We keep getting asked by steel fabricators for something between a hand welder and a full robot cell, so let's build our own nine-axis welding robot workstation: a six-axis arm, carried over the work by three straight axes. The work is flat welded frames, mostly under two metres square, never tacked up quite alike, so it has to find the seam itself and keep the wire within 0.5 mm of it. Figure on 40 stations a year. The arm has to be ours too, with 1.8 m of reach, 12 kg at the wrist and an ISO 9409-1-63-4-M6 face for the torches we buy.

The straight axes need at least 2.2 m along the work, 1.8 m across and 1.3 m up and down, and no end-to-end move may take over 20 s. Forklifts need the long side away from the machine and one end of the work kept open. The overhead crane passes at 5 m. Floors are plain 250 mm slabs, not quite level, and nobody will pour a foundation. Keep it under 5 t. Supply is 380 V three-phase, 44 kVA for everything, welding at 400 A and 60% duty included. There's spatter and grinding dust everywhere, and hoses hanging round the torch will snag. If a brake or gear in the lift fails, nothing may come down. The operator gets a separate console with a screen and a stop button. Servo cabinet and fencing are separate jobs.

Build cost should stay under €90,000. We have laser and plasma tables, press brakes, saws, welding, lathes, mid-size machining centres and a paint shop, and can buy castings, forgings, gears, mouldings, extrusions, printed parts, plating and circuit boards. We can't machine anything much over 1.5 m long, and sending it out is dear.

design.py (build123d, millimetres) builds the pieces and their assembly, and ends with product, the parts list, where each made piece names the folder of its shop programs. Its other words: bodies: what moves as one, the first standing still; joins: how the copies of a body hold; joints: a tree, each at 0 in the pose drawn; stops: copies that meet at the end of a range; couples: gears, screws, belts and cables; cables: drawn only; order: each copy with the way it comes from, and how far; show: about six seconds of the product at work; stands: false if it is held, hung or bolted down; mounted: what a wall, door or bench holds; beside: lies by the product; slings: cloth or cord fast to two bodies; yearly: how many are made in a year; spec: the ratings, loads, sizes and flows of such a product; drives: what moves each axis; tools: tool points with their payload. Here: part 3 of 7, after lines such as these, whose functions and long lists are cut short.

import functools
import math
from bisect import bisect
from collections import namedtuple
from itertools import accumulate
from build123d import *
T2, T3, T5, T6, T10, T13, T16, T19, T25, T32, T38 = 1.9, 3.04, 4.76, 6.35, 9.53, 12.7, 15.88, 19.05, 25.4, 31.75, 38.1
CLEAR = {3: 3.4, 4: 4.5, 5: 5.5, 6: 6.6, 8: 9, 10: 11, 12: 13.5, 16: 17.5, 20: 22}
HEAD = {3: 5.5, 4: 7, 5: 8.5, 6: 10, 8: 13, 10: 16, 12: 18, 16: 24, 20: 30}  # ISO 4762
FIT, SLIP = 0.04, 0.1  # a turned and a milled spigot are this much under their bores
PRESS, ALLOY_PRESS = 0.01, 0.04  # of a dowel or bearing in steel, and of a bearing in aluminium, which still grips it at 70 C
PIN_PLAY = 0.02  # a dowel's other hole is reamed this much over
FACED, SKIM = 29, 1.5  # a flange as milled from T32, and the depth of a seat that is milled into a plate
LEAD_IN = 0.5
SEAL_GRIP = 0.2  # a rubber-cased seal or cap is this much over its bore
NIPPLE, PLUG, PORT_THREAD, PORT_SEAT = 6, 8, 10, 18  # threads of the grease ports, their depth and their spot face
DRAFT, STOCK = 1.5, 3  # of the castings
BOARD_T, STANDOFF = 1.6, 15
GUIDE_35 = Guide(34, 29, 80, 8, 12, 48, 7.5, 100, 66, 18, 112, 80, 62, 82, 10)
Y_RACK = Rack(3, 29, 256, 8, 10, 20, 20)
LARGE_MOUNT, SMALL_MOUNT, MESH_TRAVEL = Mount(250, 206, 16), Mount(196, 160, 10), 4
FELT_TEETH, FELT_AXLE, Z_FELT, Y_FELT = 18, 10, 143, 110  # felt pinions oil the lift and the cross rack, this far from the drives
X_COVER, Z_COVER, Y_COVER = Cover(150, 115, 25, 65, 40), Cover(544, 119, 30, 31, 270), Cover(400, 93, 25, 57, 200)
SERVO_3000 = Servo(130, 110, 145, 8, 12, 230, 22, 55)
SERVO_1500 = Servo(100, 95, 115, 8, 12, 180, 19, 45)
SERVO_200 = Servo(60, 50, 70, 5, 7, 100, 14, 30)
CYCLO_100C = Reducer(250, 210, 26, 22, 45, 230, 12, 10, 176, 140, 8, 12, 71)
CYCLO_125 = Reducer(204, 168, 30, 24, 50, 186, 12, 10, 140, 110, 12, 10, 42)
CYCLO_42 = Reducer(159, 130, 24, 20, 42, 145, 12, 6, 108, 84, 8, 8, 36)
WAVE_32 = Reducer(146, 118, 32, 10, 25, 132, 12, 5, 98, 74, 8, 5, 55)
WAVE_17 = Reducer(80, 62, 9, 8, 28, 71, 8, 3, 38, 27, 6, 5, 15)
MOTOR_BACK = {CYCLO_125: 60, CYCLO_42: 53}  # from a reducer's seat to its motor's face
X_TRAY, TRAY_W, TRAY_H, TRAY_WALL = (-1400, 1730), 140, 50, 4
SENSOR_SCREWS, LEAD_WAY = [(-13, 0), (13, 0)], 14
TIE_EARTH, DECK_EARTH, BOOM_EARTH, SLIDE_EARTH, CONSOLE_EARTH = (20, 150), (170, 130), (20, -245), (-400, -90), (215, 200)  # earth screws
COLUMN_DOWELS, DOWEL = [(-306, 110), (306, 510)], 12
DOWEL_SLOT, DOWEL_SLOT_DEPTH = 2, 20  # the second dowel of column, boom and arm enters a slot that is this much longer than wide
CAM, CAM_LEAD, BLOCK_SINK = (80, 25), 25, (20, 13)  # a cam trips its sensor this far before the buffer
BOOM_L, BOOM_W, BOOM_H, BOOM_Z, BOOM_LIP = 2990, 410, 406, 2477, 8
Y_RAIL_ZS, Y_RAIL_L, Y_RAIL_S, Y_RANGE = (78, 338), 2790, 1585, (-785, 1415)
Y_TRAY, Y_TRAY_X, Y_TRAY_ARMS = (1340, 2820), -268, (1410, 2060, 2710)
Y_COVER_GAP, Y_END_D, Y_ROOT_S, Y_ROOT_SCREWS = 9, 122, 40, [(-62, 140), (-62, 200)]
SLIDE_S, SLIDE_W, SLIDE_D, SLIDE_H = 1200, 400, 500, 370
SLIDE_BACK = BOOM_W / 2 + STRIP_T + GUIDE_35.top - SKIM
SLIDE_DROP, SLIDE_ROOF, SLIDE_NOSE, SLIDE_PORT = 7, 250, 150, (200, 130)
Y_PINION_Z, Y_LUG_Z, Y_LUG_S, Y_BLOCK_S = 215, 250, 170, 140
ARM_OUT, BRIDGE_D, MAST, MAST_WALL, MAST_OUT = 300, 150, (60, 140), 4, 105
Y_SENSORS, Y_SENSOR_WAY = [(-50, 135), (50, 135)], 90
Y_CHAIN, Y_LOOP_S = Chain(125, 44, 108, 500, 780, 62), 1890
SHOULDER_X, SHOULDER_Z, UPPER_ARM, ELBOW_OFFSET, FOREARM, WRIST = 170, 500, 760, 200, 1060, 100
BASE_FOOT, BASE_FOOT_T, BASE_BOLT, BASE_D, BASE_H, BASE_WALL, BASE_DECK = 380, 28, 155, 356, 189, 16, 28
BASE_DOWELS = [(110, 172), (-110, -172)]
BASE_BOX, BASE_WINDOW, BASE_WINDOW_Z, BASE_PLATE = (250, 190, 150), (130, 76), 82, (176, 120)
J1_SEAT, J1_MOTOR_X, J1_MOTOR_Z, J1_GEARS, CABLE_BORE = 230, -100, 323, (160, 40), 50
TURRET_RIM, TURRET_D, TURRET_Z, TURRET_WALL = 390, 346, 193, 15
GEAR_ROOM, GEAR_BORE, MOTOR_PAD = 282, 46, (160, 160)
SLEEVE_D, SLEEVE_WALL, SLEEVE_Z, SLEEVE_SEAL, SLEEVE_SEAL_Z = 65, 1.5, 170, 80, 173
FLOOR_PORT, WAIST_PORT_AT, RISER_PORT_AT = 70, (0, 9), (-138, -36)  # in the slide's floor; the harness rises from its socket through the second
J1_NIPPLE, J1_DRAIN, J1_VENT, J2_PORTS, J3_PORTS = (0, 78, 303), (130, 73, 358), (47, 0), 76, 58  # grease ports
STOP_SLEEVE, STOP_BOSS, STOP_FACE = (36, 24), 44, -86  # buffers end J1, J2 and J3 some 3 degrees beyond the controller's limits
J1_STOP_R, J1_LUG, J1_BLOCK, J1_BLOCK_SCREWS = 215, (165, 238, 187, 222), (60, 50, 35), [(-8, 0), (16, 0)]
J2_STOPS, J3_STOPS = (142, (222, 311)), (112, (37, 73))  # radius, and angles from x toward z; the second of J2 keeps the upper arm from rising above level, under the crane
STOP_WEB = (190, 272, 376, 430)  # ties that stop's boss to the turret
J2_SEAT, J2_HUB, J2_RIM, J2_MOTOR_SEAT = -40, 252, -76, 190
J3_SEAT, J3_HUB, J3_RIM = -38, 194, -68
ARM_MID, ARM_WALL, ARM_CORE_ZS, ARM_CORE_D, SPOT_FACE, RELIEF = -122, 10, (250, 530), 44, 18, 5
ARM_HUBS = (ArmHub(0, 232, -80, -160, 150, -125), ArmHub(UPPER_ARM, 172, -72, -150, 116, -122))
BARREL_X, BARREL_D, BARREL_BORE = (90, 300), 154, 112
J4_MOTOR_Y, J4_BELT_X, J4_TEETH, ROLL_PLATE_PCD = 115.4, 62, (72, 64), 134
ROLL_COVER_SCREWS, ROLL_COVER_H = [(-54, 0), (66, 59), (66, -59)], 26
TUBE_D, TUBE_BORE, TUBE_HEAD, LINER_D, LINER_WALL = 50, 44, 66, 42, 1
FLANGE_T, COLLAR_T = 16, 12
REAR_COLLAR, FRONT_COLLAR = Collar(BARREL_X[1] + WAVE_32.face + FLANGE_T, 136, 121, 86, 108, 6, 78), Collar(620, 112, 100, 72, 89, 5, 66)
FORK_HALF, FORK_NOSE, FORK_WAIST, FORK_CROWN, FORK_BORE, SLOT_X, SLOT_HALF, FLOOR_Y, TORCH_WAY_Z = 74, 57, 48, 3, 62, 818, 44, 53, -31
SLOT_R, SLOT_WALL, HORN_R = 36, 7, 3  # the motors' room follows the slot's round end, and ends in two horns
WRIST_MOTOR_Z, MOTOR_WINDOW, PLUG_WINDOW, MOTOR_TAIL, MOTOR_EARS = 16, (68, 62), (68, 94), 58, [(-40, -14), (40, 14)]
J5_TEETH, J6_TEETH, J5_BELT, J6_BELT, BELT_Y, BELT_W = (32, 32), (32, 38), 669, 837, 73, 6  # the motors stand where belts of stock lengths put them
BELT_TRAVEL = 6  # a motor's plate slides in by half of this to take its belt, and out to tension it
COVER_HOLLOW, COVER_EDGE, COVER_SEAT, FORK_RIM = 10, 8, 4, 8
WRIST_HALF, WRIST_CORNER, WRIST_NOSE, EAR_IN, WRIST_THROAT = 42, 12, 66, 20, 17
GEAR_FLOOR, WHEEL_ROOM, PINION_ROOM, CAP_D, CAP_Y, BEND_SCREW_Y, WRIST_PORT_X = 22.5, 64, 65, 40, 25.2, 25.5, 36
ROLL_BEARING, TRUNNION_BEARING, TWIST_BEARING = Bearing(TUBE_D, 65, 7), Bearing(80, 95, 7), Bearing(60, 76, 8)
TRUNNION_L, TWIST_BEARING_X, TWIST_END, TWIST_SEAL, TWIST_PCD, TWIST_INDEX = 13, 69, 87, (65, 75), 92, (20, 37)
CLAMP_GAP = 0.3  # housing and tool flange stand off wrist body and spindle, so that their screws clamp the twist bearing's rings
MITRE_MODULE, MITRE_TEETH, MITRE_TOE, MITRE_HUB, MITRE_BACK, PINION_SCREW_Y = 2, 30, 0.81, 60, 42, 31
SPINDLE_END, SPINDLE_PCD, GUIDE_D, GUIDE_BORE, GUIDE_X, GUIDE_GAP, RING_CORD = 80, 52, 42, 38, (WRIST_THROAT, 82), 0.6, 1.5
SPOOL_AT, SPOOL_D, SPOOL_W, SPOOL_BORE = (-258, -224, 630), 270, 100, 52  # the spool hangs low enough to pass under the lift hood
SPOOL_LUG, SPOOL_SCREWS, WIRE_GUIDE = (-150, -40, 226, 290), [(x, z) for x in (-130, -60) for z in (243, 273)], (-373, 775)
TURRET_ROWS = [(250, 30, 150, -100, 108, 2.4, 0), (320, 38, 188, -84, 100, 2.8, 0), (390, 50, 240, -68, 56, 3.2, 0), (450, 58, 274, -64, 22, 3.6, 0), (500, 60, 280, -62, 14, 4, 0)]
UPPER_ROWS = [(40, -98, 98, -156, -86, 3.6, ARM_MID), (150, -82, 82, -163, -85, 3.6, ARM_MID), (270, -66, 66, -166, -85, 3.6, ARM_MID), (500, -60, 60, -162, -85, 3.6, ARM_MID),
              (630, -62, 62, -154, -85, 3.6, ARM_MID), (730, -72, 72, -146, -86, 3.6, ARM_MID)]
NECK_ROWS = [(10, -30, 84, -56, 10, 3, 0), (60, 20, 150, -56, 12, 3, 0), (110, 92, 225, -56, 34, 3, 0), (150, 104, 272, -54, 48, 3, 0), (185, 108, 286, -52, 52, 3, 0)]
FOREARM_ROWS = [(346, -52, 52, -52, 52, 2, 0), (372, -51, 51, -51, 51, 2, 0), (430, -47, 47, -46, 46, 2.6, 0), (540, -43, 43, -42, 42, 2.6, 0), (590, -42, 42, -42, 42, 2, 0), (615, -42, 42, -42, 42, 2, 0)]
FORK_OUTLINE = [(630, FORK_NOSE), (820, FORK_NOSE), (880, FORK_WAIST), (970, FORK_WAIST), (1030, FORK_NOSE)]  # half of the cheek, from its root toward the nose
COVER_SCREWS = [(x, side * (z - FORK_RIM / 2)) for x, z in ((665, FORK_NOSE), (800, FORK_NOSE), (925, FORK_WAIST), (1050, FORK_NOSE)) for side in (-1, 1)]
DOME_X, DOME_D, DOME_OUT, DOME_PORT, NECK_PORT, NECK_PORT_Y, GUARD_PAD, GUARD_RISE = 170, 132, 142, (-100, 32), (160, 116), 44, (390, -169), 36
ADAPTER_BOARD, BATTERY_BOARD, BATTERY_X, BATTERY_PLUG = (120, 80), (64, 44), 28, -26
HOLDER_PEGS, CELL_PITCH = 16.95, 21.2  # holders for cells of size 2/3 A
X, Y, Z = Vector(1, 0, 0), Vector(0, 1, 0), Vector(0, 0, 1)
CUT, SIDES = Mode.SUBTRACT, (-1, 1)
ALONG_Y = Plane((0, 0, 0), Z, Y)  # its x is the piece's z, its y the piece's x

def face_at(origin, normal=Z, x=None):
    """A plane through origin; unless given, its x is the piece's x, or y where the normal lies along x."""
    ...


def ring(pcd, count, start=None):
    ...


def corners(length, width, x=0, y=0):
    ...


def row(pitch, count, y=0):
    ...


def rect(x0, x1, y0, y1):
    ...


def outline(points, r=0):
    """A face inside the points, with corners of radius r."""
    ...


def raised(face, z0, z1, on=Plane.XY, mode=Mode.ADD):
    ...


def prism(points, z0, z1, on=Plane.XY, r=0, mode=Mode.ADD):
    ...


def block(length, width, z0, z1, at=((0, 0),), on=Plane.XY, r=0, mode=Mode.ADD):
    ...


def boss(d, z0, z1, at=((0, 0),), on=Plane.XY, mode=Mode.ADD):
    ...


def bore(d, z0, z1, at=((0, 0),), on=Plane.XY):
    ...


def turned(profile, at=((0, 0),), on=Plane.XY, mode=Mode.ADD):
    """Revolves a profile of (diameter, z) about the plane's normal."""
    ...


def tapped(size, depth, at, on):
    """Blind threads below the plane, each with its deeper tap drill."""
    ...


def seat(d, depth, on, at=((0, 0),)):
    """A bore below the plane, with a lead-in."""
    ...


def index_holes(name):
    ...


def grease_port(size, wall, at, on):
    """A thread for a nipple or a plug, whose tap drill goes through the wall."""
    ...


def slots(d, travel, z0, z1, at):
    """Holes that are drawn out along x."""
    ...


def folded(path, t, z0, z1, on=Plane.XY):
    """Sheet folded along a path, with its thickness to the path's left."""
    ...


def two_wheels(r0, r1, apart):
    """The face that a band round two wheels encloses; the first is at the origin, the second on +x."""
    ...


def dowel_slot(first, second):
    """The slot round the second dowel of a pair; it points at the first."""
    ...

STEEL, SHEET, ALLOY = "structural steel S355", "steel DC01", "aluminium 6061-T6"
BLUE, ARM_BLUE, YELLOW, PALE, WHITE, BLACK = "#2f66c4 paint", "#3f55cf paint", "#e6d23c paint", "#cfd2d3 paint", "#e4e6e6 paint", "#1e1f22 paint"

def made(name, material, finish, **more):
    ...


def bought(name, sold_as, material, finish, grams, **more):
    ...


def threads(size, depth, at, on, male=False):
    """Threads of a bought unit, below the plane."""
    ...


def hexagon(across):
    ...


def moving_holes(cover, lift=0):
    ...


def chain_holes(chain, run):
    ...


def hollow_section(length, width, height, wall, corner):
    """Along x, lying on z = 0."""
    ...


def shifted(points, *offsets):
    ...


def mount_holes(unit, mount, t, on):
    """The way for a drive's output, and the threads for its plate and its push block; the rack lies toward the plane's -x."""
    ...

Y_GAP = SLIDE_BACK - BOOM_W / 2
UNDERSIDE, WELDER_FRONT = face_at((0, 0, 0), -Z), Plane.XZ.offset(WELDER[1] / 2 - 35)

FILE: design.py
# ================================================================ Cross slide, measured from its blocks at the boom's underside
SLIDE_FLOOR = FACED - SLIDE_DROP
SLIDE_TOP = SLIDE_FLOOR + SLIDE_H
Y_RUNNERS = [(side * Y_BLOCK_S, z) for side in SIDES for z in Y_RAIL_ZS]
Y_BLOCK_SCREWS = shifted(corners(GUIDE_35.along, GUIDE_35.across), *Y_RUNNERS)
Y_LANES = [(SLIDE_FLOOR, Y_SENSORS[0][1] + 17), (Y_RAIL_ZS[1] - GUIDE_35.block_w / 2 - 2, SLIDE_TOP)]  # milled for the blocks and the sensors
Y_MOUNT, Y_FELT_AT = face_at((0, Y_PINION_Z, T19), Z, Y), (Y_FELT, Y_PINION_Z + Y_RACK.module * (FELT_TEETH - Y_RACK.pinion) / 2)
Y_SENSOR_WAYS = [(u, Y_SENSOR_WAY) for u, _ in Y_SENSORS]
FLOOR_PORTS = [(-ARM_OUT - y, -x) for x, y in (WAIST_PORT_AT, RISER_PORT_AT)]
MAST_TOP = BOOM_H + TRAY_WALL + 2 * Y_CHAIN.radius
SLIDE_COVER_FACES = [face_at((-SLIDE_D, 0, SLIDE_FLOOR + 60), -X), face_at((50 - SLIDE_ROOF, 0, SLIDE_TOP), Z, Y)]


@made("Slide back", STEEL, BLUE)
def make_slide_back():
    with BuildPart() as plate:
        prism(rect(-SLIDE_W / 2, SLIDE_W / 2, SLIDE_FLOOR, SLIDE_TOP), 0, T19)
        for lane in Y_LANES:
            prism(rect(-SLIDE_W / 2, SLIDE_W / 2, *lane), 0, SKIM, mode=CUT)
        mount_holes(CYCLO_42, SMALL_MOUNT, T19, Y_MOUNT)
        bore(CLEAR[10], 0, T19, Y_BLOCK_SCREWS)
        bore(LEAD_WAY, 0, T19, Y_SENSOR_WAYS)
        bore(FELT_AXLE, 0, T19, [Y_FELT_AT])
        tapped(4, 10, [(x, -z) for x, z in shifted(SENSOR_SCREWS, *Y_SENSORS)], UNDERSIDE.offset(-SKIM))
    return plate.part


@made("Slide floor", STEEL, BLUE)
def make_slide_floor():
    with BuildPart() as plate:
        prism(rect(-SLIDE_D, 0, -SLIDE_W / 2, SLIDE_W / 2), 0, FACED)
        bore(20, 0, FACED, corners(2 * BASE_BOLT, 2 * BASE_BOLT, -ARM_OUT))
        bore(DOWEL - PRESS, 0, FACED, [(-ARM_OUT - y, -x) for x, y in BASE_DOWELS])
        bore(FLOOR_PORT, 0, FACED, FLOOR_PORTS)
        tapped(6, 12, [SLIDE_EARTH], Plane.XY.offset(FACED))
    return plate.part


@made("Slide cheek", STEEL, BLUE)
def make_slide_cheek():
    with BuildPart() as cheek:
        prism([(-T19, SLIDE_FLOOR), (-SLIDE_D, SLIDE_FLOOR), (-SLIDE_D, SLIDE_FLOOR + SLIDE_NOSE), (-SLIDE_ROOF, SLIDE_TOP), (-T19, SLIDE_TOP)], -T13 / 2, T13 / 2)
        bore(SLIDE_PORT[1], -T13, T13, [(-SLIDE_PORT[0], SLIDE_FLOOR + SLIDE_NOSE)])
        bore(5, -T13, T13, [(Y_GAP - out, BOOM_H / 2 + z) for z, out in moving_holes(Y_COVER, Y_COVER_GAP)])
        tapped(5, 12, [(0, 0)], face_at((-SLIDE_D, SLIDE_FLOOR + 60, 0), -X))
        tapped(5, 12, [(0, 0)], face_at((50 - SLIDE_ROOF, SLIDE_TOP, 0), Y))
    return cheek.part


@made("Slide bridge", STEEL, BLUE)
def make_slide_bridge():
    with BuildPart() as plate:
        prism(rect(-BRIDGE_D, 0, -SLIDE_W / 2, SLIDE_W / 2), 0, T10)
        block(MAST[0] - 10, MAST[1] - 10, 0, T10, [(-MAST_OUT, 0)], r=8, mode=CUT)
    return plate.part


@made("Chain mast", STEEL, BLACK)
def make_chain_mast():
    with BuildPart() as mast:
        hollow_section(MAST_TOP - SLIDE_TOP - T10, MAST[1], MAST[0], MAST_WALL, 2 * MAST_WALL)
    return mast.part


@made("Mast head", STEEL, "#77797a paint")
def make_mast_head():
    x, y = Y_TRAY_X + SLIDE_BACK, SLIDE_S - Y_LOOP_S
    with BuildPart() as plate:
        prism([(-MAST_OUT - 38, -82), (-MAST_OUT + 38, -82), (-MAST_OUT + 38, 45), (x + 66, 45), (x + 66, 190), (-MAST_OUT - 38, 190)], 0, T6, r=5)
        block(MAST[0] - 10, MAST[1] - 10, 0, T6, [(-MAST_OUT, 0)], r=8, mode=CUT)
        bore(6, 0, T6, [(x + v, y - u) for u, v in chain_holes(Y_CHAIN, Y_CHAIN.moving)])
    return plate.part


@made("Slide cover", SHEET, WHITE)
def make_slide_cover():
    with BuildPart() as cover:
        folded([(-SLIDE_D, 0), (-SLIDE_D, SLIDE_FLOOR + SLIDE_NOSE + 1), (-SLIDE_ROOF - 1, SLIDE_TOP), (-BRIDGE_D - 2, SLIDE_TOP)], T2, -SLIDE_W / 2, SLIDE_W / 2, Plane.XZ)
        for face in SLIDE_COVER_FACES:
            bore(CLEAR[5], 0, T2, row(SLIDE_W - T13, 2), face)
    return cover.part


# ================================================================ Flowing shapes
def section(x, y0, y1, z0, z1, n, mid, slope):
    """The outline across X at x: y0 to y1 wide at height mid, z0 to z1 high. n: 2 an ellipse, 6 nearly square. Both halves lean in from mid by slope, the draft."""
    y, half, edges = (y0 + y1) / 2, (y1 - y0) / 2, []
    for high in (z1 - mid, z0 - mid):
        lean = min(slope * abs(high), 0.6 * half)
        turns = [k * math.pi / 400 for k in range(401)]
        rise = [abs(math.sin(t)) ** (2 / n) if 0 < k < 400 else 0 for k, t in enumerate(turns)]
        fine = [Vector(x, y + (half - lean * r) * math.copysign(abs(math.cos(t)) ** (2 / n), math.cos(t)), mid + high * r) for t, r in zip(turns, rise)]
        run = [0, *accumulate((b - a).length for a, b in zip(fine, fine[1:]))]
        spots = [(bisect(run, s := run[-1] * k / 12) - 1, s) for k in range(1, 12)]
        points = [fine[0], *(fine[i] + (fine[i + 1] - fine[i]) * ((s - run[i]) / (run[i + 1] - run[i])) for i, s in spots), fine[-1]]
        ways = [Vector(0, -lean, way * high).normalized() * (run[-1] / 12) for way in (1, -1)]
        edges.append(Edge.make_spline(points, ways, parameters=list(range(13)), scale=False))
    return Wire(edges)


def even(rows, count=14):
    """Rows at even steps, on curves that pass through the given ones and never overshoot them."""
    steps = [math.hypot(b[0] - a[0], max(abs(v - u) for u, v in zip(a[1:5], b[1:5]))) for a, b in zip(rows, rows[1:])]
    rates = [[(v - u) / h for u, v in zip(a, b)] for a, b, h in zip(rows, rows[1:], steps)]
    slopes = [rates[0], *([2 * p * q / (p + q) if p * q > 0 else 0 for p, q in zip(a, b)] for a, b in zip(rates, rates[1:])), rates[-1]]
    out = []
    for i in range(count):
        s, k = i * sum(steps) / (count - 1), 0
        while k < len(steps) - 1 and s > steps[k]:
            s, k = s - steps[k], k + 1
        t, h = s / steps[k], steps[k]
        out.append([(1 + 2 * t) * (1 - t) ** 2 * a + t * (1 - t) ** 2 * h * p + t * t * (3 - 2 * t) * b + t * t * (t - 1) * h * q for a, b, p, q in zip(rows[k], rows[k + 1], slopes[k], slopes[k + 1])])
    return out


def flowing(rows, on, wall=0):
    """A smooth solid through the rows; with a wall, the room inside it."""
    rows = [(x, y0 + wall, y1 - wall, z0 + wall, z1 - wall, n, mid) for x, y0, y1, z0, z1, n, mid in rows]
    return Solid.make_loft([on * section(*r, math.tan(math.radians(DRAFT))) for r in even(rows)])


def drafted(x0, x1, y0, y1, heights, on=Plane.XY, r=12, parting=0):
    """A block that is widest at the parting and leans in toward the other heights."""
    leans = [abs(z - parting) * math.tan(math.radians(DRAFT)) for z in heights]
    loft([on.offset(z) * outline(rect(x0 + e, x1 - e, y0 + e, y1 - e), r - e) for z, e in zip(heights, leans)], ruled=True)


def cast_hub(d, z0, z1, parting, edge=7):
    """Profile of a hub with draft on both sides of the parting, and rounded edges."""
    d0, d1 = (d - 2 * abs(z - parting) * math.tan(math.radians(DRAFT)) for z in (z0, z1))
    return [(0, z0), (d0 - 2 * edge, z0), (d0 - 0.6 * edge, z0 + 0.3 * edge), (d0, z0 + edge), (d, parting), (d1, z1 - edge), (d1 - 0.6 * edge, z1 - 0.3 * edge), (d1 - 2 * edge, z1), (0, z1)]


# ================================================================ Arm
IRON, CAST_ALLOY = "cast iron", "aluminium A356"
BASE_REAR = face_at((-BASE_BOX[0], 0, BASE_WINDOW_Z), -X)
BASE_PLATE_SCREWS = corners(BASE_PLATE[0] - 22, BASE_PLATE[1] - 20)
J1_FACE, J1_MOTOR = face_at((0, 0, J1_SEAT), -Z), face_at((J1_MOTOR_X, 0, J1_MOTOR_Z), Z)
J2_FACE, J3_FACE = face_at((SHOULDER_X, J2_SEAT, SHOULDER_Z), -Y), face_at((0, J3_SEAT, 0), -Y)
J2_MOTOR, J3_MOTOR = face_at((SHOULDER_X, J2_SEAT + MOTOR_BACK[CYCLO_125], SHOULDER_Z), Y), face_at((0, J3_SEAT + MOTOR_BACK[CYCLO_42], 0), Y)
SPOOL_FACE = face_at((0, SPOOL_AT[1], 0), -Y)
GUARD_FACE, HARNESS_SCREWS = face_at((0, GUARD_PAD[1], GUARD_PAD[0]), -Y), corners(84, 70)
BARREL = face_at((0, 0, ELBOW_OFFSET), X)
J4_FACE, BARREL_REAR = BARREL.offset(BARREL_X[1]), face_at((BARREL_X[0], 0, ELBOW_OFFSET), -X)
ROLL_PLATE_SCREWS = [p for p in ring(ROLL_PLATE_PCD, 6, 0) if abs(p[1]) > 1]
FEEDER_SCREWS = [(-80, 15), (-79, -20), (-68, -48)]
CHEEKS = {side: face_at((0, 0, 0), Y * side) for side in SIDES}
J5_FACE, J6_FACE = face_at((FOREARM, FLOOR_Y + WAVE_17.flange, 0), -Y), face_at((0, -WRIST_HALF - TRUNNION_L - WAVE_17.flange, 0), Y)
J1_BLOCK_SEAT, BASE_ROOF = face_at((-J1_STOP_R, 0, BASE_BOX[2] - SKIM)), face_at((0, 0, BASE_H - BASE_DECK), -Z)
J1_PORT_FACES, STOP_PLANE = (face_at(J1_NIPPLE), face_at(J1_DRAIN, Y)), face_at((0, STOP_FACE, 0), -Y)
J2_STOP_POINTS, J3_STOP_POINTS = (shifted([ring(2 * r, 1, angle)[0] for angle in angles], axis) for (r, angles), axis in ((J2_STOPS, (SHOULDER_X, SHOULDER_Z)), (J3_STOPS, (0, 0))))
INDEX_HOLES = {"Arm base": [((0, BASE_D / 2 - 6, 176), Y)], "Turret": [((0, TURRET_RIM / 2, 200), Y), ((SHOULDER_X + J2_HUB / 2 - 2, -58, SHOULDER_Z), X)],
               "Upper arm": [((ARM_HUBS[0].d / 2 - 1, -100, 0), X), ((1 - ARM_HUBS[1].d / 2, -92, UPPER_ARM), -X)],
               "Elbow": [((1 - J3_HUB / 2, -54, 0), -X), ((BARREL_X[1] - 15, 0, ELBOW_OFFSET + BARREL_D / 2), Z)], "Forearm flange": [((0, REAR_COLLAR.d / 2, FLANGE_T / 2), Y)],
               "Wrist fork": [((FOREARM, (SLOT_HALF + FLOOR_Y) / 2, FORK_NOSE + 1), Z)], "Wrist body": [((0, (EAR_IN + WRIST_HALF) / 2, WRIST_HALF), Z)],
               "Twist housing": [((*TWIST_INDEX, TWIST_END), Z)]}


@functools.cache
def base_casting():
    half, (length, width, height) = BASE_FOOT / 2, BASE_BOX
    with BuildPart() as casting:
        drafted(-half, half, -half, half, (-STOCK, BASE_FOOT_T + STOCK), r=36, parting=-STOCK)
        turned([(0, 0), (BASE_D + 14, 0), (BASE_D + 14, BASE_FOOT_T), (BASE_D, BASE_FOOT_T + 12), (BASE_D - 12, BASE_H - 4), (BASE_D - 22, BASE_H + STOCK), (0, BASE_H + STOCK)])
        drafted(-length - 6, -100, -width / 2 - 10, width / 2 + 10, (-STOCK, height), parting=-STOCK)
    return casting.part


@functools.cache
def base_core():
    (length, width, height), wall, room, roof = BASE_BOX, BASE_WALL, BASE_D - 2 * BASE_WALL, BASE_H - BASE_DECK
    with BuildPart() as core:
        turned([(0, -40), (room - 4, -40), (room, -STOCK), (room - 12, roof - 10), (room - 32, roof), (0, roof)])
        drafted(wall - length - 2, -90, wall - width / 2 - 10, width / 2 + 10 - wall, (-40, -STOCK, height - wall), parting=-STOCK)
        with BuildPart():
            block(*BASE_WINDOW, -wall - 6, 10, on=BASE_REAR, r=12)
            add(base_casting(), mode=Mode.INTERSECT)
    return core.part


@made("Arm base", IRON, ARM_BLUE)
def make_arm_base():
    with BuildPart() as base:
        add(base_casting())
        add(base_core(), mode=CUT)
        prism(rect(-BASE_BOX[0], BASE_FOOT, -BASE_FOOT, BASE_FOOT), 0, BASE_H, mode=Mode.INTERSECT)
        seat(CYCLO_100C.out, BASE_H - J1_SEAT + CYCLO_100C.face, Plane.XY.offset(BASE_H))
        output = Plane.XY.offset(J1_SEAT - CYCLO_100C.face)
        seat(SLEEVE_SEAL, output.origin.Z - SLEEVE_SEAL_Z, output)
        bore(SLEEVE_D + 2, 0, BASE_H)
        bore(PORT_SEAT, -3, 0, [J1_VENT], output)
        grease_port(NIPPLE, BASE_DECK, J1_VENT, BASE_ROOF)
        bore(CLEAR[CYCLO_100C.out_screw], 0, BASE_H, ring(CYCLO_100C.out_pcd, CYCLO_100C.out_count))
        bore(CLEAR[20], 0, BASE_FOOT_T, corners(2 * BASE_BOLT, 2 * BASE_BOLT))
        bore(38, BASE_FOOT_T, BASE_H, corners(2 * BASE_BOLT, 2 * BASE_BOLT))
        tapped(5, 9, BASE_PLATE_SCREWS, BASE_REAR)
        bore(DOWEL + PIN_PLAY, 0, BASE_FOOT_T + STOCK, BASE_DOWELS[:1])
        raised(dowel_slot(*BASE_DOWELS), 0, DOWEL_SLOT_DEPTH, mode=CUT)
        block(J1_BLOCK[0] + 30, J1_BLOCK[1] + 16, 0, 5, [(-10, 0)], J1_BLOCK_SEAT, 8, CUT)
        bore(12, -BASE_WALL, 0, J1_BLOCK_SCREWS, J1_BLOCK_SEAT)
        index_holes("Arm base")
    return base.part


@made("Waist stop block", STEEL, "blackened steel")
def make_waist_stop_block():
    with BuildPart() as stop:
        block(*J1_BLOCK[:2], 0, J1_BLOCK[2])
        with Locations(*[(x, y, J1_BLOCK[2]) for x, y in J1_BLOCK_SCREWS]):
            CounterBoreHole(CLEAR[12] / 2, BLOCK_SINK[0] / 2, BLOCK_SINK[1])
    return stop.part


@bought("Stop sleeve", "polyurethane stop sleeve 36 x 24 on a steel core, for an M12 screw", "TPU", "black rubber", 70)
def make_stop_sleeve():
    with BuildPart() as sleeve:
        boss(STOP_SLEEVE[0], 0, STOP_SLEEVE[1])
        chamfer(sleeve.edges().filter_by(GeomType.CIRCLE), 1)
        bore(12.5, 0, STOP_SLEEVE[1])
    return sleeve.part


BATTERY_POSTS = corners(BATTERY_BOARD[0] - 10, BATTERY_BOARD[1] - 10, BATTERY_X)
SOCKET_AT, SOCKET_SCREWS = (-36, 0), corners(44, 44, -36)


@made("Connector plate", STEEL, ARM_BLUE)
def make_connector_plate():
    with BuildPart() as plate:
        block(*BASE_PLATE, 0, T5, r=8)
        bore(CLEAR[5], 0, T5, BASE_PLATE_SCREWS)
        bore(42, 0, T5, [SOCKET_AT])
        bore(4, 0, T5, SOCKET_SCREWS)
        bore(CLEAR[3], 0, T5, BATTERY_POSTS)
    return plate.part


@bought("Arm socket", "keyed circular connector, flange socket with plug, 500 V, 35 A power pins and signal pins", "aluminium", "#9a9d9f paint", 260)
def make_arm_socket():
    with BuildPart() as socket:
        block(56, 56, 0, 4, r=5)
        turned([(0, -20), (41, -20), (41, 4), (48, 4), (48, 34), (36, 44), (36, 60), (0, 60)])
        bore(CLEAR[4], 0, 4, corners(44, 44))
    return socket.part


def board(size, pegs=()):
    with BuildPart() as laminate:
        block(*size, 0, BOARD_T)
        bore(3.2, 0, BOARD_T, [*corners(size[0] - 10, size[1] - 10), *pegs])
    return laminate.part


@made("Battery board", "FR4", "green")
def make_battery_board():
    return board(BATTERY_BOARD, corners(HOLDER_PEGS, CELL_PITCH))


@bought("Standoff", "hexagon standoff M3 x 15, tapped through", "brass", "brass", 2.5, threads=threads(3, STANDOFF, [(0, 0)], Plane.XY.offset(STANDOFF)))
def make_standoff():
    with BuildPart() as post:
        prism(hexagon(5.5), 0, STANDOFF)
        bore(3, 0, STANDOFF)
    return post.part


def stop_bosses(points):
    turned(cast_hub(STOP_BOSS, STOP_FACE - STOCK, 10, 0, 2), [(z, x) for x, z in points], ALONG_Y)


def stop_seats(points, depth):
    bore(STOP_BOSS, 0, 10, points, STOP_PLANE)
    tapped(12, depth, points, STOP_PLANE)


@functools.cache
def turret_casting():
    unit, rim = CYCLO_125, J2_RIM - STOCK
    with BuildPart() as casting:
        turned([(0, TURRET_Z - 6), (TURRET_RIM, TURRET_Z - 6), (TURRET_RIM, 206), (TURRET_RIM - 10, 212), (TURRET_D + 12, 220), (TURRET_D, 232), (TURRET_D - 4, 268),
                (TURRET_D - 18, 288), (TURRET_D - 50, 300), (0, 312)])
        prism([(-200, TURRET_Z - 1.8), (0, TURRET_Z - 5.8), (200, TURRET_Z - 1.8), (200, 0), (-200, 0)], -200, 200, Plane.YZ, mode=CUT)  # draft under the rim
        add(flowing(TURRET_ROWS, ALONG_Y))
        turned(cast_hub(J2_HUB, rim, J2_MOTOR.origin.Y + STOCK, 0, 10), [(SHOULDER_Z, SHOULDER_X)], ALONG_Y)
        drafted(J1_MOTOR_X - 76, J1_MOTOR_X + 72, 235, J1_MOTOR_Z + 5, (-70, 0, 70), Plane.XZ, 8)
        drafted(*SPOOL_LUG, (0, STOCK - SPOOL_AT[1]), Plane.XZ)
        drafted(*J1_LUG, (-25, 0, 25), Plane.XZ, 5)
        drafted(*STOP_WEB, (-8, 0, 72), Plane.XZ, 5)
        stop_bosses(J2_STOP_POINTS)
        turned([(0, rim), (unit.od - 4, rim), (unit.od - 8, J2_SEAT - STOCK), (unit.pilot - 8, J2_SEAT - STOCK), (unit.pilot - 12, J2_SEAT + unit.back - 2), (0, J2_SEAT + unit.back - 2)],
               [(SHOULDER_Z, SHOULDER_X)], ALONG_Y, CUT)
    return casting.part


@functools.cache
def turret_core():
    unit = CYCLO_100C
    with BuildPart() as core:
        add(flowing([(272, 34, 160, -92, 100, 2.5, 0), TURRET_ROWS[1], (372, 47, 224, -70, 66, 3.1, 0)], ALONG_Y, TURRET_WALL + 2))
        turned([(0, 110), (unit.od - 4, 130), (unit.od - 4, J1_SEAT - STOCK), (unit.pilot - 8, J1_SEAT - STOCK), (unit.pilot - 8, GEAR_ROOM), (0, GEAR_ROOM)])
    return core.part


def joint_housing(unit, servo, face, motor, rim, ports=0):
    """The seats of a cycloidal reducer and of its motor, with a grease port on each side of the motor."""
    bore(unit.od + 4, 0, rim + 10, on=face)
    seat(unit.pilot, unit.back + 1, face)
    tapped(unit.screw, 17 if unit is CYCLO_42 else 21, ring(unit.pcd, unit.count), face)
    seat(servo.pilot, 5, motor)
    bore(GEAR_BORE, -70 if unit is CYCLO_100C else -32, 0, on=motor)
    tapped(servo.screw, 16, ring(servo.pcd, 4), motor)
    if ports:
        for size, y in ((NIPPLE, ports), (PLUG, -ports)):
            grease_port(size, MOTOR_BACK[unit] - unit.back, (0, y), motor)


@made("Turret", IRON, ARM_BLUE)
def make_turret():
    with BuildPart() as turret:
        add(turret_casting())
        add(turret_core(), mode=CUT)
        bore(2 * J1_LUG[1] + 10, TURRET_Z - 10, TURRET_Z)
        block(*MOTOR_PAD, 0, 10, on=J1_MOTOR, r=10, mode=CUT)
        bore(J2_HUB, J2_SEAT - J2_RIM, J2_SEAT - J2_RIM + 40, on=J2_FACE)
        bore(J2_MOTOR_SEAT, 0, 50, on=J2_MOTOR)
        prism(rect(*SPOOL_LUG), 0, 10, SPOOL_FACE, mode=CUT)
        joint_housing(CYCLO_100C, SERVO_3000, J1_FACE, J1_MOTOR, J1_SEAT - TURRET_Z)
        joint_housing(CYCLO_125, SERVO_3000, J2_FACE, J2_MOTOR, J2_SEAT - J2_RIM, J2_PORTS)
        bore(SLEEVE_D + SLIP, J1_SEAT, J1_MOTOR_Z)
        tapped(8, 16, SPOOL_SCREWS, SPOOL_FACE)
        for size, face in zip((NIPPLE, PLUG), J1_PORT_FACES):
            bore(PORT_SEAT, 0, 20, on=face)
            grease_port(size, 25, (0, 0), face)
        bore(12, TURRET_Z, J1_LUG[3], [(J1_STOP_R, 0)])
        stop_seats(J2_STOP_POINTS, 19)
        index_holes("Turret")
    return turret.part


@made("Waist sleeve", "stainless steel 304", "stainless steel")
def make_waist_sleeve():  # keeps the grease in the hanging gear room, and the cables off the centre gear
    with BuildPart() as sleeve:
        boss(SLEEVE_D, 0, J1_MOTOR_Z - SLEEVE_Z)
        bore(SLEEVE_D - 2 * SLEEVE_WALL, 0, J1_MOTOR_Z - SLEEVE_Z)
    return sleeve.part


@made("Spool bracket", STEEL, BLACK)
def make_spool_bracket():
    (x0, x1, z0, z1), (x, _, z), (u, v) = SPOOL_LUG, SPOOL_AT, WIRE_GUIDE
    with BuildPart() as bracket:
        prism([(x0, z0), (x1, z0), (x1, z1), (x + 70, z + 30), (u + 26, v + 28), (u - 32, v), (x - 70, z - 30), (x0, z1)], 0, T6, r=10)
        bore(CLEAR[8], 0, T6, SPOOL_SCREWS + [WIRE_GUIDE])
        bore(CLEAR[12], 0, T6, [(x, z)])
    return bracket.part


SPOOL_NAME = "wire spool D270, 15 kg of 1.2 mm wire, on its braked hub"


@bought("Spool hub", SPOOL_NAME, "steel", "zinc steel", 600, threads=threads(12, 25, [(0, 0)], UNDERSIDE))
def make_spool_hub():
    with BuildPart() as hub:
        turned([(12, 0), (80, 0), (80, 8), (SPOOL_BORE - SLIP, 8), (SPOOL_BORE - SLIP, SPOOL_W + 8), (76, SPOOL_W + 8), (70, SPOOL_W + 24), (0, SPOOL_W + 28), (0, 25), (12, 25)])
    return hub.part


@bought("Wire spool", SPOOL_NAME, "PS", "#2c2d30 plastic", 700)
def make_wire_spool():
    with BuildPart() as spool:
        w = SPOOL_W + 8
        turned([(SPOOL_BORE, 8), (SPOOL_D, 8), (SPOOL_D, 13), (170, 13), (170, w - 5), (SPOOL_D, w - 5), (SPOOL_D, w), (160, w), (156, w - 25), (84, w - 25), (80, w), (SPOOL_BORE, w)])
    return spool.part


@bought("Wire coil", SPOOL_NAME, "steel", "#b9a9a0 paint", 15000)
def make_wire_coil():  # its turns are drawn as one ring
    with BuildPart() as coil:
        boss(SPOOL_D - 20, 13, SPOOL_W + 3)
        bore(170, 13, SPOOL_W + 3)
    return coil.part


@bought("Wire guide", "wire conduit inlet on a post, M8", "steel", BLACK, 220, threads=threads(8, 16, [(0, 0)], UNDERSIDE))
def make_wire_guide():
    with BuildPart() as guide:
        block(26, 26, 0, 80, r=4)
        bore(8, 0, 16)
        bore(10, -13, 13, [(0, 58)], Plane.XZ)
    return guide.part


@functools.cache
def upper_arm_casting():
    with BuildPart() as casting:
        add(flowing(UPPER_ROWS, ALONG_Y))
        for hub in ARM_HUBS:
            turned(cast_hub(hub.d, hub.outer, hub.inner + STOCK, ARM_MID, 10), [(hub.z, 0)], ALONG_Y)
            turned([(0, hub.outer - 10), (hub.pocket + 16, hub.outer - 10), (hub.pocket, hub.floor - STOCK), (0, hub.floor - STOCK)], [(hub.z, 0)], ALONG_Y, CUT)
        drafted(-54, 54, -55, 55, (GUARD_PAD[1] - ARM_MID, STOCK), GUARD_FACE, parting=GUARD_PAD[1] - ARM_MID)
    return casting.part


@functools.cache
def upper_arm_core():
    with BuildPart() as core:
        add(flowing(UPPER_ROWS[1:-1], ALONG_Y, ARM_WALL))
        turned(cast_hub(ARM_CORE_D - 4, ARM_MID - 75, ARM_MID + 75, ARM_MID, 3), [(z, 0) for z in ARM_CORE_ZS], ALONG_Y)
    return core.part


@made("Upper arm", "ductile iron", ARM_BLUE)
def make_upper_arm():
    with BuildPart() as arm:
        add(upper_arm_casting())
        add(upper_arm_core(), mode=CUT)
        for hub, unit, y in zip(ARM_HUBS, (CYCLO_125, CYCLO_42), (J2_SEAT, J3_SEAT)):
            inner, depth, bolts = face_at((0, hub.inner, hub.z), Y), hub.inner - y + unit.face, ring(unit.out_pcd, unit.out_count)
            bore(hub.d, 0, 10, on=inner)
            seat(unit.out, depth, inner)
            bore(SPOT_FACE, hub.outer - hub.inner, hub.floor - hub.inner, bolts, inner)
            bore(SPOT_FACE, -depth - RELIEF, 0, bolts[::2], inner)
            bore(CLEAR[unit.out_screw], hub.floor - hub.inner, 0, bolts, inner)
        bore(ARM_CORE_D, ARM_MID - 60, ARM_MID + 60, [(z, 0) for z in ARM_CORE_ZS], ALONG_Y)
        block(130, 130, 0, 10, on=GUARD_FACE, mode=CUT)
        tapped(5, 10, HARNESS_SCREWS, GUARD_FACE)
        index_holes("Upper arm")
    return arm.part


@bought("Core plug", "cup plug DIN 443, 44 mm", "steel", ARM_BLUE, 25)
def make_core_plug():  # sold 0.25 over its bore and set with sealant; drawn as driven in
    with BuildPart() as plug:
        turned([(0, 0), (ARM_CORE_D + 0.09, 0), (ARM_CORE_D + 0.09, -7), (ARM_CORE_D - 3, -7), (ARM_CORE_D - 3, -1.5), (0, -1.5)])
    return plug.part


@made("Harness guard", SHEET, ARM_BLUE)
def make_harness_guard():
    with BuildPart() as guard:
        folded([(-51, 0), (-31, 0), (-31, GUARD_RISE), (31, GUARD_RISE), (31, 0), (51, 0)], T2, -50, 50, Plane.XZ)
        bore(CLEAR[5], 0, T2, HARNESS_SCREWS)
    return guard.part


def dome(wall):
    d, out = DOME_D - 2 * wall, wall - DOME_OUT
    return [(0, 0), (d, 0), *[(d - 6 - 70 * (1 - math.cos(a)), out + 35 * (1 - math.sin(a))) for a in map(math.radians, range(0, 91, 15))], (0, out)]

@functools.cache
def elbow_casting():
    unit, (x0, x1), rim = CYCLO_42, BARREL_X, J3_RIM - STOCK
    with BuildPart() as casting:
        add(flowing(NECK_ROWS, ALONG_Y))
        turned(cast_hub(J3_HUB, rim, J3_MOTOR.origin.Y + STOCK, 0, 5), on=ALONG_Y)
        turned([(0, x0 - 6), (BARREL_BORE - 10, x0 - 6), (BARREL_D, x0 - 2), (BARREL_D, x0 + 22), (BARREL_D - 18, x0 + 40), (BARREL_D - 18, x1 - 58), (BARREL_D, x1 - 38), (BARREL_D, x1 + 2),
                (BARREL_BORE - 10, x1 + 6), (0, x1 + 6)], on=BARREL)
        turned(dome(0), [(ELBOW_OFFSET, DOME_X)], ALONG_Y)
        stop_bosses(J3_STOP_POINTS)
        turned([(0, rim), (unit.od - 4, rim), (unit.od - 8, J3_SEAT - STOCK), (unit.pilot - 8, J3_SEAT - STOCK), (unit.pilot - 12, J3_SEAT + unit.back - 2), (0, J3_SEAT + unit.back - 2)], on=ALONG_Y, mode=CUT)
    return casting.part


@functools.cache
def elbow_core():
    with BuildPart() as core:
        turned([(0, BARREL_X[0] - 60), (BARREL_BORE, BARREL_X[0] - 50), (BARREL_BORE, BARREL_X[1] + 50), (0, BARREL_X[1] + 60)], on=BARREL)
        turned(dome(12), [(ELBOW_OFFSET, DOME_X)], ALONG_Y)
        add(flowing([(85, 84, 172, -56, 22, 3, 0), (115, 102, 220, -56, 34, 3, 0), (175, 112, 262, -50, 46, 3, 0)], ALONG_Y, 11))
    return core.part


@made("Elbow", CAST_ALLOY, ARM_BLUE)
def make_elbow():
    with BuildPart() as elbow:
        add(elbow_casting())
        add(elbow_core(), mode=CUT)
        bore(J3_HUB + 4, J3_SEAT - J3_RIM, J3_SEAT - STOP_FACE, on=J3_FACE)
        bore(J3_HUB + 4, 0, 30, on=J3_MOTOR)
        joint_housing(CYCLO_42, SERVO_1500, J3_FACE, J3_MOTOR, J3_SEAT - J3_RIM, J3_PORTS)
        tapped(6, 14, FEEDER_SCREWS, J3_MOTOR)
        for face in (J4_FACE, BARREL_REAR):
            bore(BARREL_D + 4, 0, BARREL_X[0], on=face)
        seat(WAVE_32.pilot, WAVE_32.back + 1, J4_FACE)
        tapped(WAVE_32.screw, 12, ring(WAVE_32.pcd, WAVE_32.count), J4_FACE)
        tapped(6, 14, ROLL_PLATE_SCREWS, BARREL_REAR)
        bore(DOME_PORT[1], BARREL_X[0], DOME_X - 20, [(DOME_PORT[0], 0)], BARREL)
        bore(DOME_PORT[1], -BARREL_D / 2, 0, [NECK_PORT], Plane.XZ)
        stop_seats(J3_STOP_POINTS, 24)
        index_holes("Elbow")
    return elbow.part


@made("Roll motor plate", ALLOY, ARM_BLUE)
def make_roll_motor_plate():
    with BuildPart() as plate:
        raised(two_wheels(BARREL_D / 2, 60, J4_MOTOR_Y), 0, T10)
        seat(ROLL_BEARING.d - ALLOY_PRESS, T10 - 2, Plane.XY.offset(T10))
        bore(ROLL_BEARING.d - 4, 0, T10)
        block(*MOTOR_WINDOW, 0, T10, [(J4_MOTOR_Y, 0)], r=5, mode=CUT)
        bore(CLEAR[6], 0, T10, ROLL_PLATE_SCREWS)
        bore(4, 0, T10, ROLL_COVER_SCREWS + shifted(MOTOR_EARS, (J4_MOTOR_Y, 0)))
    return plate.part


@made("Roll belt cover", "PA12", ARM_BLUE)
def make_roll_belt_cover():
    with BuildPart() as cover:
        raised(two_wheels(46, 58, J4_MOTOR_Y), 0, ROLL_COVER_H)
        fillet(cover.edges().group_by(Axis.Z)[-1], 5)
        boss(18, 0, 4, ROLL_COVER_SCREWS)
        raised(two_wheels(43, 55, J4_MOTOR_Y), 0, ROLL_COVER_H - 3, mode=CUT)
        bore(CLEAR[4], 0, 4, ROLL_COVER_SCREWS)
        bore(LINER_D + 0.6, 0, ROLL_COVER_H)  # steadies the liner
    return cover.part


TUBE_END = BARREL_X[1] - WAVE_32.back - 3


@made("Roll drive tube", "steel C45", "blackened steel")
def make_roll_drive_tube():
    socket, start, shoulder = WAVE_32.bore - 0.98, J4_BELT_X - 2, BARREL_X[0] - 2
    with BuildPart() as tube:
        turned([(TUBE_BORE, start), (TUBE_D - 1, start), (TUBE_D + 0.01, start + LEAD_IN), (TUBE_D + 0.01, shoulder), (TUBE_D + 3, shoulder), (TUBE_D + 3, TUBE_END - 28), (TUBE_HEAD, TUBE_END - 19),
                (TUBE_HEAD, TUBE_END), (socket + 1, TUBE_END), (socket, TUBE_END - LEAD_IN), (socket, TUBE_END - 13), (TUBE_BORE, TUBE_END - 13)])
        bore(4, 0, TUBE_HEAD, [(0, TUBE_END - 6)], Plane.YZ)
    return tube.part


LINER_L = REAR_COLLAR.x - J4_BELT_X + 14


@made("Cable liner", "stainless steel 304", "stainless steel")
def make_cable_liner():
    with BuildPart() as liner:
        boss(LINER_D, 0, LINER_L)
        bore(LINER_D - 2 * LINER_WALL, 0, LINER_L)
    return liner.part


@made("Forearm flange", ALLOY, ARM_BLUE)
def make_forearm_flange():
    d, spigot, top = REAR_COLLAR.d, REAR_COLLAR.spigot - SLIP, FLANGE_T + 3
    with BuildPart() as flange:
        turned([(LINER_D + 0.1, 0), (WAVE_32.out, 0), (WAVE_32.out, -1.5), (WAVE_32.out + 1, -2), (d - 2, -2), (d, -1), (d, FLANGE_T), (spigot, FLANGE_T), (spigot, top - LEAD_IN), (spigot - 1, top),
                (LINER_D + 0.1, top)])
        with Locations(*[(x, y, top) for x, y in ring(WAVE_32.out_pcd, WAVE_32.out_count)]):
            CounterBoreHole(CLEAR[5] / 2, 5, 9)
        bore(6, -2, FLANGE_T, ring(REAR_COLLAR.pcd, 8))
        index_holes("Forearm flange")
    return flange.part


COLLAR_FACES = {REAR_COLLAR: face_at((REAR_COLLAR.x, 0, 0), -X), FRONT_COLLAR: face_at((FRONT_COLLAR.x, 0, 0), X)}


@functools.cache
def forearm_casting():
    with BuildPart() as casting:
        add(flowing(FOREARM_ROWS, CHEEKS[1]))
        for collar, face in COLLAR_FACES.items():
            turned([(0, 5), (60, 5), (collar.d, 2), (collar.d, -COLLAR_T - 1), (collar.neck - 16, -COLLAR_T - 4), (0, -COLLAR_T - 4)], on=face)
    return casting.part


@functools.cache
def forearm_core():
    with BuildPart() as core:
        rear, front = REAR_COLLAR, FRONT_COLLAR
        turned([(0, rear.x - 60), (rear.bore, rear.x - 50), (rear.bore, rear.x + 40), (front.bore, front.x - 90), (front.bore, front.x + 50), (0, front.x + 60)], on=Plane.YZ)
    return core.part


@made("Forearm", CAST_ALLOY, ARM_BLUE)
def make_forearm():
    with BuildPart() as forearm:
        add(forearm_casting())
        add(forearm_core(), mode=CUT)
        for collar, face in COLLAR_FACES.items():
            bore(collar.d + 4, 0, 10, on=face)
            turned(rect(collar.neck, collar.d + 10, -COLLAR_T - 8, -COLLAR_T), on=face, mode=CUT)
            seat(collar.spigot, 4, face)
            bore(CLEAR[collar.screw], -COLLAR_T, 0, ring(collar.pcd, 8), face)
    return forearm.part


def cheek_face(grow=0):
    """The outline of the fork's cheek, in x and z."""
    half = [Vector(FORK_OUTLINE[0][0], 0), *map(Vector, FORK_OUTLINE), Vector(FOREARM, FORK_NOSE)]
    outward = [Z.cross(b - a).normalized() for a, b in zip(half, half[1:])]
    upper = [p + (a + b) * (grow / (1 + a.dot(b))) for p, a, b in zip(half[1:], outward, outward[1:])] + [Vector(FOREARM, FORK_NOSE + grow)]
    path = [Vector(p.X, -p.Y) for p in upper[::-1]] + upper
    face = Face(Wire([Edge.make_three_point_arc(path[0], (FOREARM + FORK_NOSE + grow, 0), path[-1]), *(Edge.make_line(b, a) for a, b in zip(path[-2::-1], path[::-1]))]))
    return face.fillet_2d(20 + grow, [v for v in face.vertices() if v.X < FOREARM - 1])


FORK_ROOT = face_at((FRONT_COLLAR.x, 0, 0), -X)
BELT_SPANS = {-1: (J6_BELT - 1.5 * sum(J6_TEETH)) / 2, 1: (J5_BELT - 1.5 * sum(J5_TEETH)) / 2}
WRIST_MOTOR_AT = {side: (FOREARM - math.sqrt(span ** 2 - WRIST_MOTOR_Z ** 2), -side * WRIST_MOTOR_Z) for side, span in BELT_SPANS.items()}  # on each cheek's plane


@functools.cache
def fork_casting():
    out = FORK_HALF + STOCK
    with BuildPart() as casting:
        loft([Plane.XZ.offset(y) * cheek_face(grow) for y, grow in ((-out, 0), (0, FORK_CROWN), (out, 0))], ruled=True)
        turned([(0, 8), (50, 8), (FRONT_COLLAR.d, 3), (FRONT_COLLAR.d, -16), (80, -40), (0, -40)], on=FORK_ROOT)
        for cheek in CHEEKS.values():
            loft([cheek.offset(y) * cheek_face(-FORK_RIM - e) for y, e in ((FLOOR_Y + 2, 3), (out, 2))], ruled=True, mode=CUT)
    return casting.part


def fork_horns():
    """The end of the motors' room, in x and y: it keeps the wall round the slot even."""
    round_slot = outline(rect(SLOT_X - SLOT_WALL, FOREARM, -SLOT_HALF - SLOT_WALL, SLOT_HALF + SLOT_WALL), SLOT_R + SLOT_WALL)
    face = (outline(rect(SLOT_X - SLOT_R, SLOT_X + SLOT_R, -SLOT_HALF, SLOT_HALF)) - round_slot).face()
    return face.fillet_2d(HORN_R, face.vertices().group_by(Axis.X)[-1])


@functools.cache
def fork_core():
    with BuildPart() as core:
        prism(rect(SLOT_X, FOREARM + 150, -SLOT_HALF, SLOT_HALF), -90, 90, r=SLOT_R)
        with BuildPart(mode=Mode.INTERSECT):
            drafted(SLOT_X - 20, FOREARM + 85, -85, 85, (-SLOT_HALF - 5, 0, SLOT_HALF + 5), Plane.XZ)
        prism(rect(FRONT_COLLAR.x + 22, SLOT_X - SLOT_WALL, 6 - FORK_NOSE, FORK_NOSE - 6), -SLOT_HALF, SLOT_HALF, Plane.XZ, 8)  # the motors' room
        raised(fork_horns(), 6 - FORK_NOSE, FORK_NOSE - 6)
        block(36, 36, SLOT_X - 12, SLOT_X + 20, [(0, TORCH_WAY_Z)], Plane.YZ, 12)  # the torch cable's way
        turned([(0, FRONT_COLLAR.x - 60), (FORK_BORE, FRONT_COLLAR.x - 54), (FORK_BORE, FRONT_COLLAR.x + 2), (FORK_BORE + 20, FRONT_COLLAR.x + 24), (0, FRONT_COLLAR.x + 24)], on=Plane.YZ)
    return core.part


@made("Wrist fork", CAST_ALLOY, ARM_BLUE)
def make_wrist_fork():
    spigot = FRONT_COLLAR.spigot - SLIP
    with BuildPart() as fork:
        add(fork_casting())
        add(fork_core(), mode=CUT)
        turned([(0, 3), (spigot, 3), (spigot, 0), (FRONT_COLLAR.d + 4, 0), (FRONT_COLLAR.d + 4, 10), (0, 10)], on=FORK_ROOT, mode=CUT)
        tapped(FRONT_COLLAR.screw, 12, ring(FRONT_COLLAR.pcd, 8), FORK_ROOT)
        for side, cheek in CHEEKS.items():
            raised(cheek_face(10), FORK_HALF, FORK_HALF + 10, cheek, CUT)
            raised(cheek_face(-FORK_RIM), FLOOR_Y, FORK_HALF, cheek, CUT)
            block(*PLUG_WINDOW, SLOT_HALF - 1, FLOOR_Y, [(WRIST_MOTOR_AT[side][0], 0)], cheek, 7, CUT)  # a finger reaches the plug under the motor
            bore(MOTOR_TAIL, -FLOOR_Y - 5, 1 - SLOT_HALF, [WRIST_MOTOR_AT[side]], cheek)
            tapped(4, FLOOR_Y - SLOT_HALF + 1.5, shifted(MOTOR_EARS, WRIST_MOTOR_AT[side]), cheek.offset(FLOOR_Y))
            tapped(3, 8, COVER_SCREWS, cheek.offset(FORK_HALF))
        seat(WAVE_17.pilot, FLOOR_Y - SLOT_HALF, CHEEKS[1].offset(FLOOR_Y), [(FOREARM, 0)])
        bore(WAVE_17.screw, SLOT_HALF, FLOOR_Y, shifted(ring(WAVE_17.pcd, WAVE_17.count), (FOREARM, 0)), CHEEKS[1])
        seat(TRUNNION_BEARING.d - ALLOY_PRESS, TRUNNION_BEARING.width, CHEEKS[-1].offset(FLOOR_Y), [(FOREARM, 0)])
        bore(TRUNNION_BEARING.d - 4, SLOT_HALF, FLOOR_Y, [(FOREARM, 0)], CHEEKS[-1])
        index_holes("Wrist fork")
    return fork.part


@made("Fork cover", ALLOY, ARM_BLUE)
def make_fork_cover():
    with BuildPart() as cover:
        raised(cheek_face(), 0, T13)
        fillet(cover.edges().group_by(Axis.Z)[-1], COVER_EDGE)
        raised(cheek_face(-FORK_RIM), 0, COVER_HOLLOW, mode=CUT)
        with Locations(*[(x, y, T13) for x, y in COVER_SCREWS]):
            CounterBoreHole(CLEAR[3] / 2, 3, T13 - COVER_SEAT)
    return cover.part


@made("Wrist motor plate", STEEL, "zinc steel")
def make_wrist_motor_plate():
    with BuildPart() as plate:
        prism([(-33, -31), (33, -31), (49, -19), (49, 19), (33, 31), (-33, 31), (-49, 19), (-49, -19)], 0, T5, r=3)
        bore(SERVO_200.pilot + 0.3, 0, T5)
        bore(SERVO_200.screw, 0, T5, ring(SERVO_200.pcd, 4))
        slots(CLEAR[4] + 0.3, BELT_TRAVEL, 0, T5, MOTOR_EARS)
    return plate.part


WRIST_FRONT, TWIST_SIDE = face_at((WRIST_NOSE, 0, 0), X), CHEEKS[-1].offset(WRIST_HALF)
WRIST_PORT_FACES = [face_at((WRIST_PORT_X, 0, side * WRIST_HALF), Z * side) for side in SIDES]
BEND_OUTPUT, TWIST_OUTPUT = J5_FACE.origin.Y - WAVE_17.face, -J6_FACE.origin.Y - WAVE_17.face  # from the wrist's centre
OUTPUT_SCREWS, SPINDLE_SCREWS = ring(WAVE_17.out_pcd, WAVE_17.out_count), ring(SPINDLE_PCD, 8)
TWIST_BACK, TWIST_SHOULDER = WRIST_NOSE + CLAMP_GAP, TWIST_BEARING_X + TWIST_BEARING.width


@made("Wrist body", ALLOY, ARM_BLUE)
def make_wrist_body():
    side, spigot = 2 * WRIST_HALF, TWIST_BEARING_X - WRIST_NOSE
    with BuildPart() as wrist:
        boss(side, -WRIST_HALF, WRIST_HALF, on=Plane.XZ)
        block(side, side, 0, WRIST_HALF, on=Plane.YZ)
        block(side, side, WRIST_HALF, WRIST_NOSE, on=Plane.YZ, r=WRIST_CORNER)
        boss(TWIST_BEARING.d - SLIP, 0, spigot, on=WRIST_FRONT)
        prism(rect(-WRIST_HALF, WRIST_THROAT, -EAR_IN, EAR_IN), -WRIST_HALF, WRIST_HALF, mode=CUT)  # the torch cable swings between the ears
        bore(TWIST_BEARING.d - 6, spigot - 2, spigot, on=WRIST_FRONT)
        bore(WHEEL_ROOM, GEAR_FLOOR, TWIST_BEARING_X, on=Plane.YZ)
        bore(GUIDE_D, WRIST_THROAT - 1, GEAR_FLOOR, on=Plane.YZ)
        tapped(5, 12, ring(TWIST_PCD, 4), WRIST_FRONT)
        seat(PINION_ROOM, WRIST_HALF - CAP_Y, TWIST_SIDE)
        turned(rect(CAP_D + 4, PINION_ROOM, GEAR_FLOOR, CAP_Y), on=CHEEKS[-1], mode=CUT)
        bore(CAP_D, EAR_IN, CAP_Y, on=CHEEKS[-1])  # the driver's way to the other ear
        tapped(WAVE_17.screw, 10, ring(WAVE_17.pcd, WAVE_17.count), TWIST_SIDE)
        bore(WAVE_17.pilot + 4, BEND_OUTPUT + 4, WRIST_HALF, on=CHEEKS[1])
        seat(WAVE_17.out, 4, CHEEKS[1].offset(BEND_OUTPUT + 4))
        bore(CLEAR[5], EAR_IN, BEND_OUTPUT, OUTPUT_SCREWS, CHEEKS[1])
        bore(HEAD[5] + 1.5, EAR_IN, BEND_SCREW_Y, OUTPUT_SCREWS, CHEEKS[1])
        for size, face in zip((NIPPLE, PLUG), WRIST_PORT_FACES):
            bore(size, -PORT_THREAD - 1, 0, on=face)
        index_holes("Wrist body")
    return wrist.part


@bought("Sealing cap", "rubber-cased sealing cap 40 x 4", "rubber NBR", "black rubber", 8)
def make_sealing_cap():
    with BuildPart() as cap:
        boss(CAP_D + SEAL_GRIP, -4, 0)
        bore(CAP_D - 4, -3, 0)
    return cap.part


@made("Trunnion", "steel C45", "blackened steel")
def make_trunnion():  # carries the wrist's second bearing and the reducer of J6
    d, shoulder, pilot, inner = TRUNNION_BEARING.bore + PRESS, FLOOR_Y - WRIST_HALF, PINION_ROOM - FIT, WAVE_17.pilot
    with BuildPart() as trunnion:
        turned([(inner, -3), (pilot - 1, -3), (pilot, -2.5), (pilot, 0), (d - 1, 0), (d, LEAD_IN), (d, shoulder), (TRUNNION_BEARING.bore + 4, shoulder), (TRUNNION_BEARING.bore + 4, TRUNNION_L),
                (inner + 1, TRUNNION_L), (inner, TRUNNION_L - LEAD_IN)])
        bore(CLEAR[WAVE_17.screw], 0, TRUNNION_L, ring(WAVE_17.pcd, WAVE_17.count))
    return trunnion.part


def mitre_blank(hole, hub, back, turn):
    """Straight bevel gear with its apex at the origin."""
    m, r, s, front = MITRE_MODULE, MITRE_MODULE * MITRE_TEETH / 2, math.sqrt(0.5), MITRE_TOE - 0.01
    flank = [(-1.5 * m, 1.08 * m), (-0.6 * m, 0.9 * m), (0, 0.72 * m), (m, 0.3 * m)]
    heel = [Vector(r + h * s, w, r - h * s) for h, w in flank + [(h, -w) for h, w in flank[::-1]]]
    tooth = Solid.make_loft([Wire.make_polygon([p * k for p in heel]) for k in (MITRE_TOE, 1)], True)
    root, rise = 2 * (r - 1.25 * m * s), r + 1.25 * m * s
    turned([(hole, rise * front), (root * front, rise * front), (root * 1.01, rise * 1.01), (root, rise + 1), (hub, rise + 1), (hub, back), (hole, back)])
    with PolarLocations(0, MITRE_TEETH, turn):
        add(tooth)


@bought("Mitre pinion", "mitre gear module 2, 30 teeth, case-hardened and lapped, flange mounting, recess 38", "steel", "blackened steel", 170)
def make_mitre_pinion():
    with BuildPart() as gear:
        mitre_blank(0, WAVE_17.out + 12, TWIST_OUTPUT + 2, 180 / MITRE_TEETH)
        bore(WAVE_17.out, TWIST_OUTPUT, TWIST_OUTPUT + 2)
        bore(CLEAR[5], 0, TWIST_OUTPUT, OUTPUT_SCREWS)
        bore(HEAD[5] + 1.5, 0, PINION_SCREW_Y, OUTPUT_SCREWS)
    return gear.part


@bought("Mitre wheel", "mitre gear module 2, 30 teeth, case-hardened and lapped, flange mounting, bore 43", "steel", "blackened steel", 150, threads=threads(4, 8, SPINDLE_SCREWS, Plane.XY.offset(MITRE_BACK)))
def make_mitre_wheel():
    with BuildPart() as gear:
        mitre_blank(GUIDE_D + 1, MITRE_HUB, MITRE_BACK, 0)
        bore(4, MITRE_BACK - 8, MITRE_BACK, SPINDLE_SCREWS)
    return gear.part


@made("Cable guide", "acetal (POM)", "black plastic")
def make_cable_guide():  # stands still in the wrist, between the torch cable and all that turns
    (mouth, end), grip, collar = GUIDE_X, GUIDE_D + 0.08, GUIDE_D + 3
    with BuildPart() as guide:
        turned([(GUIDE_BORE, mouth + 3), (GUIDE_BORE + 2, mouth), (GUIDE_D - 1, mouth), (grip, mouth + LEAD_IN), (grip, GEAR_FLOOR), (collar, GEAR_FLOOR), (collar, GEAR_FLOOR + 2),
                (GUIDE_D, GEAR_FLOOR + 2), (GUIDE_D, end - 1), (GUIDE_D - 1, end), (GUIDE_BORE + 1, end), (GUIDE_BORE, end - 1)])
    return guide.part


@made("Twist housing", ALLOY, ARM_BLUE)
def make_twist_housing():
    with BuildPart() as housing:
        block(2 * WRIST_HALF, 2 * WRIST_HALF, TWIST_BACK, TWIST_END, r=WRIST_CORNER)
        seat(TWIST_BEARING.d, TWIST_SHOULDER - TWIST_BACK, face_at((0, 0, TWIST_BACK), -Z))
        bore(TWIST_BEARING.d - 6, TWIST_BACK, TWIST_END)
        seat(TWIST_SEAL[1], 8, Plane.XY.offset(TWIST_END))
        with Locations(*[(x, y, TWIST_END) for x, y in ring(TWIST_PCD, 4)]):
            CounterBoreHole(CLEAR[5] / 2, 5, 6)
        index_holes("Twist housing")
    return housing.part
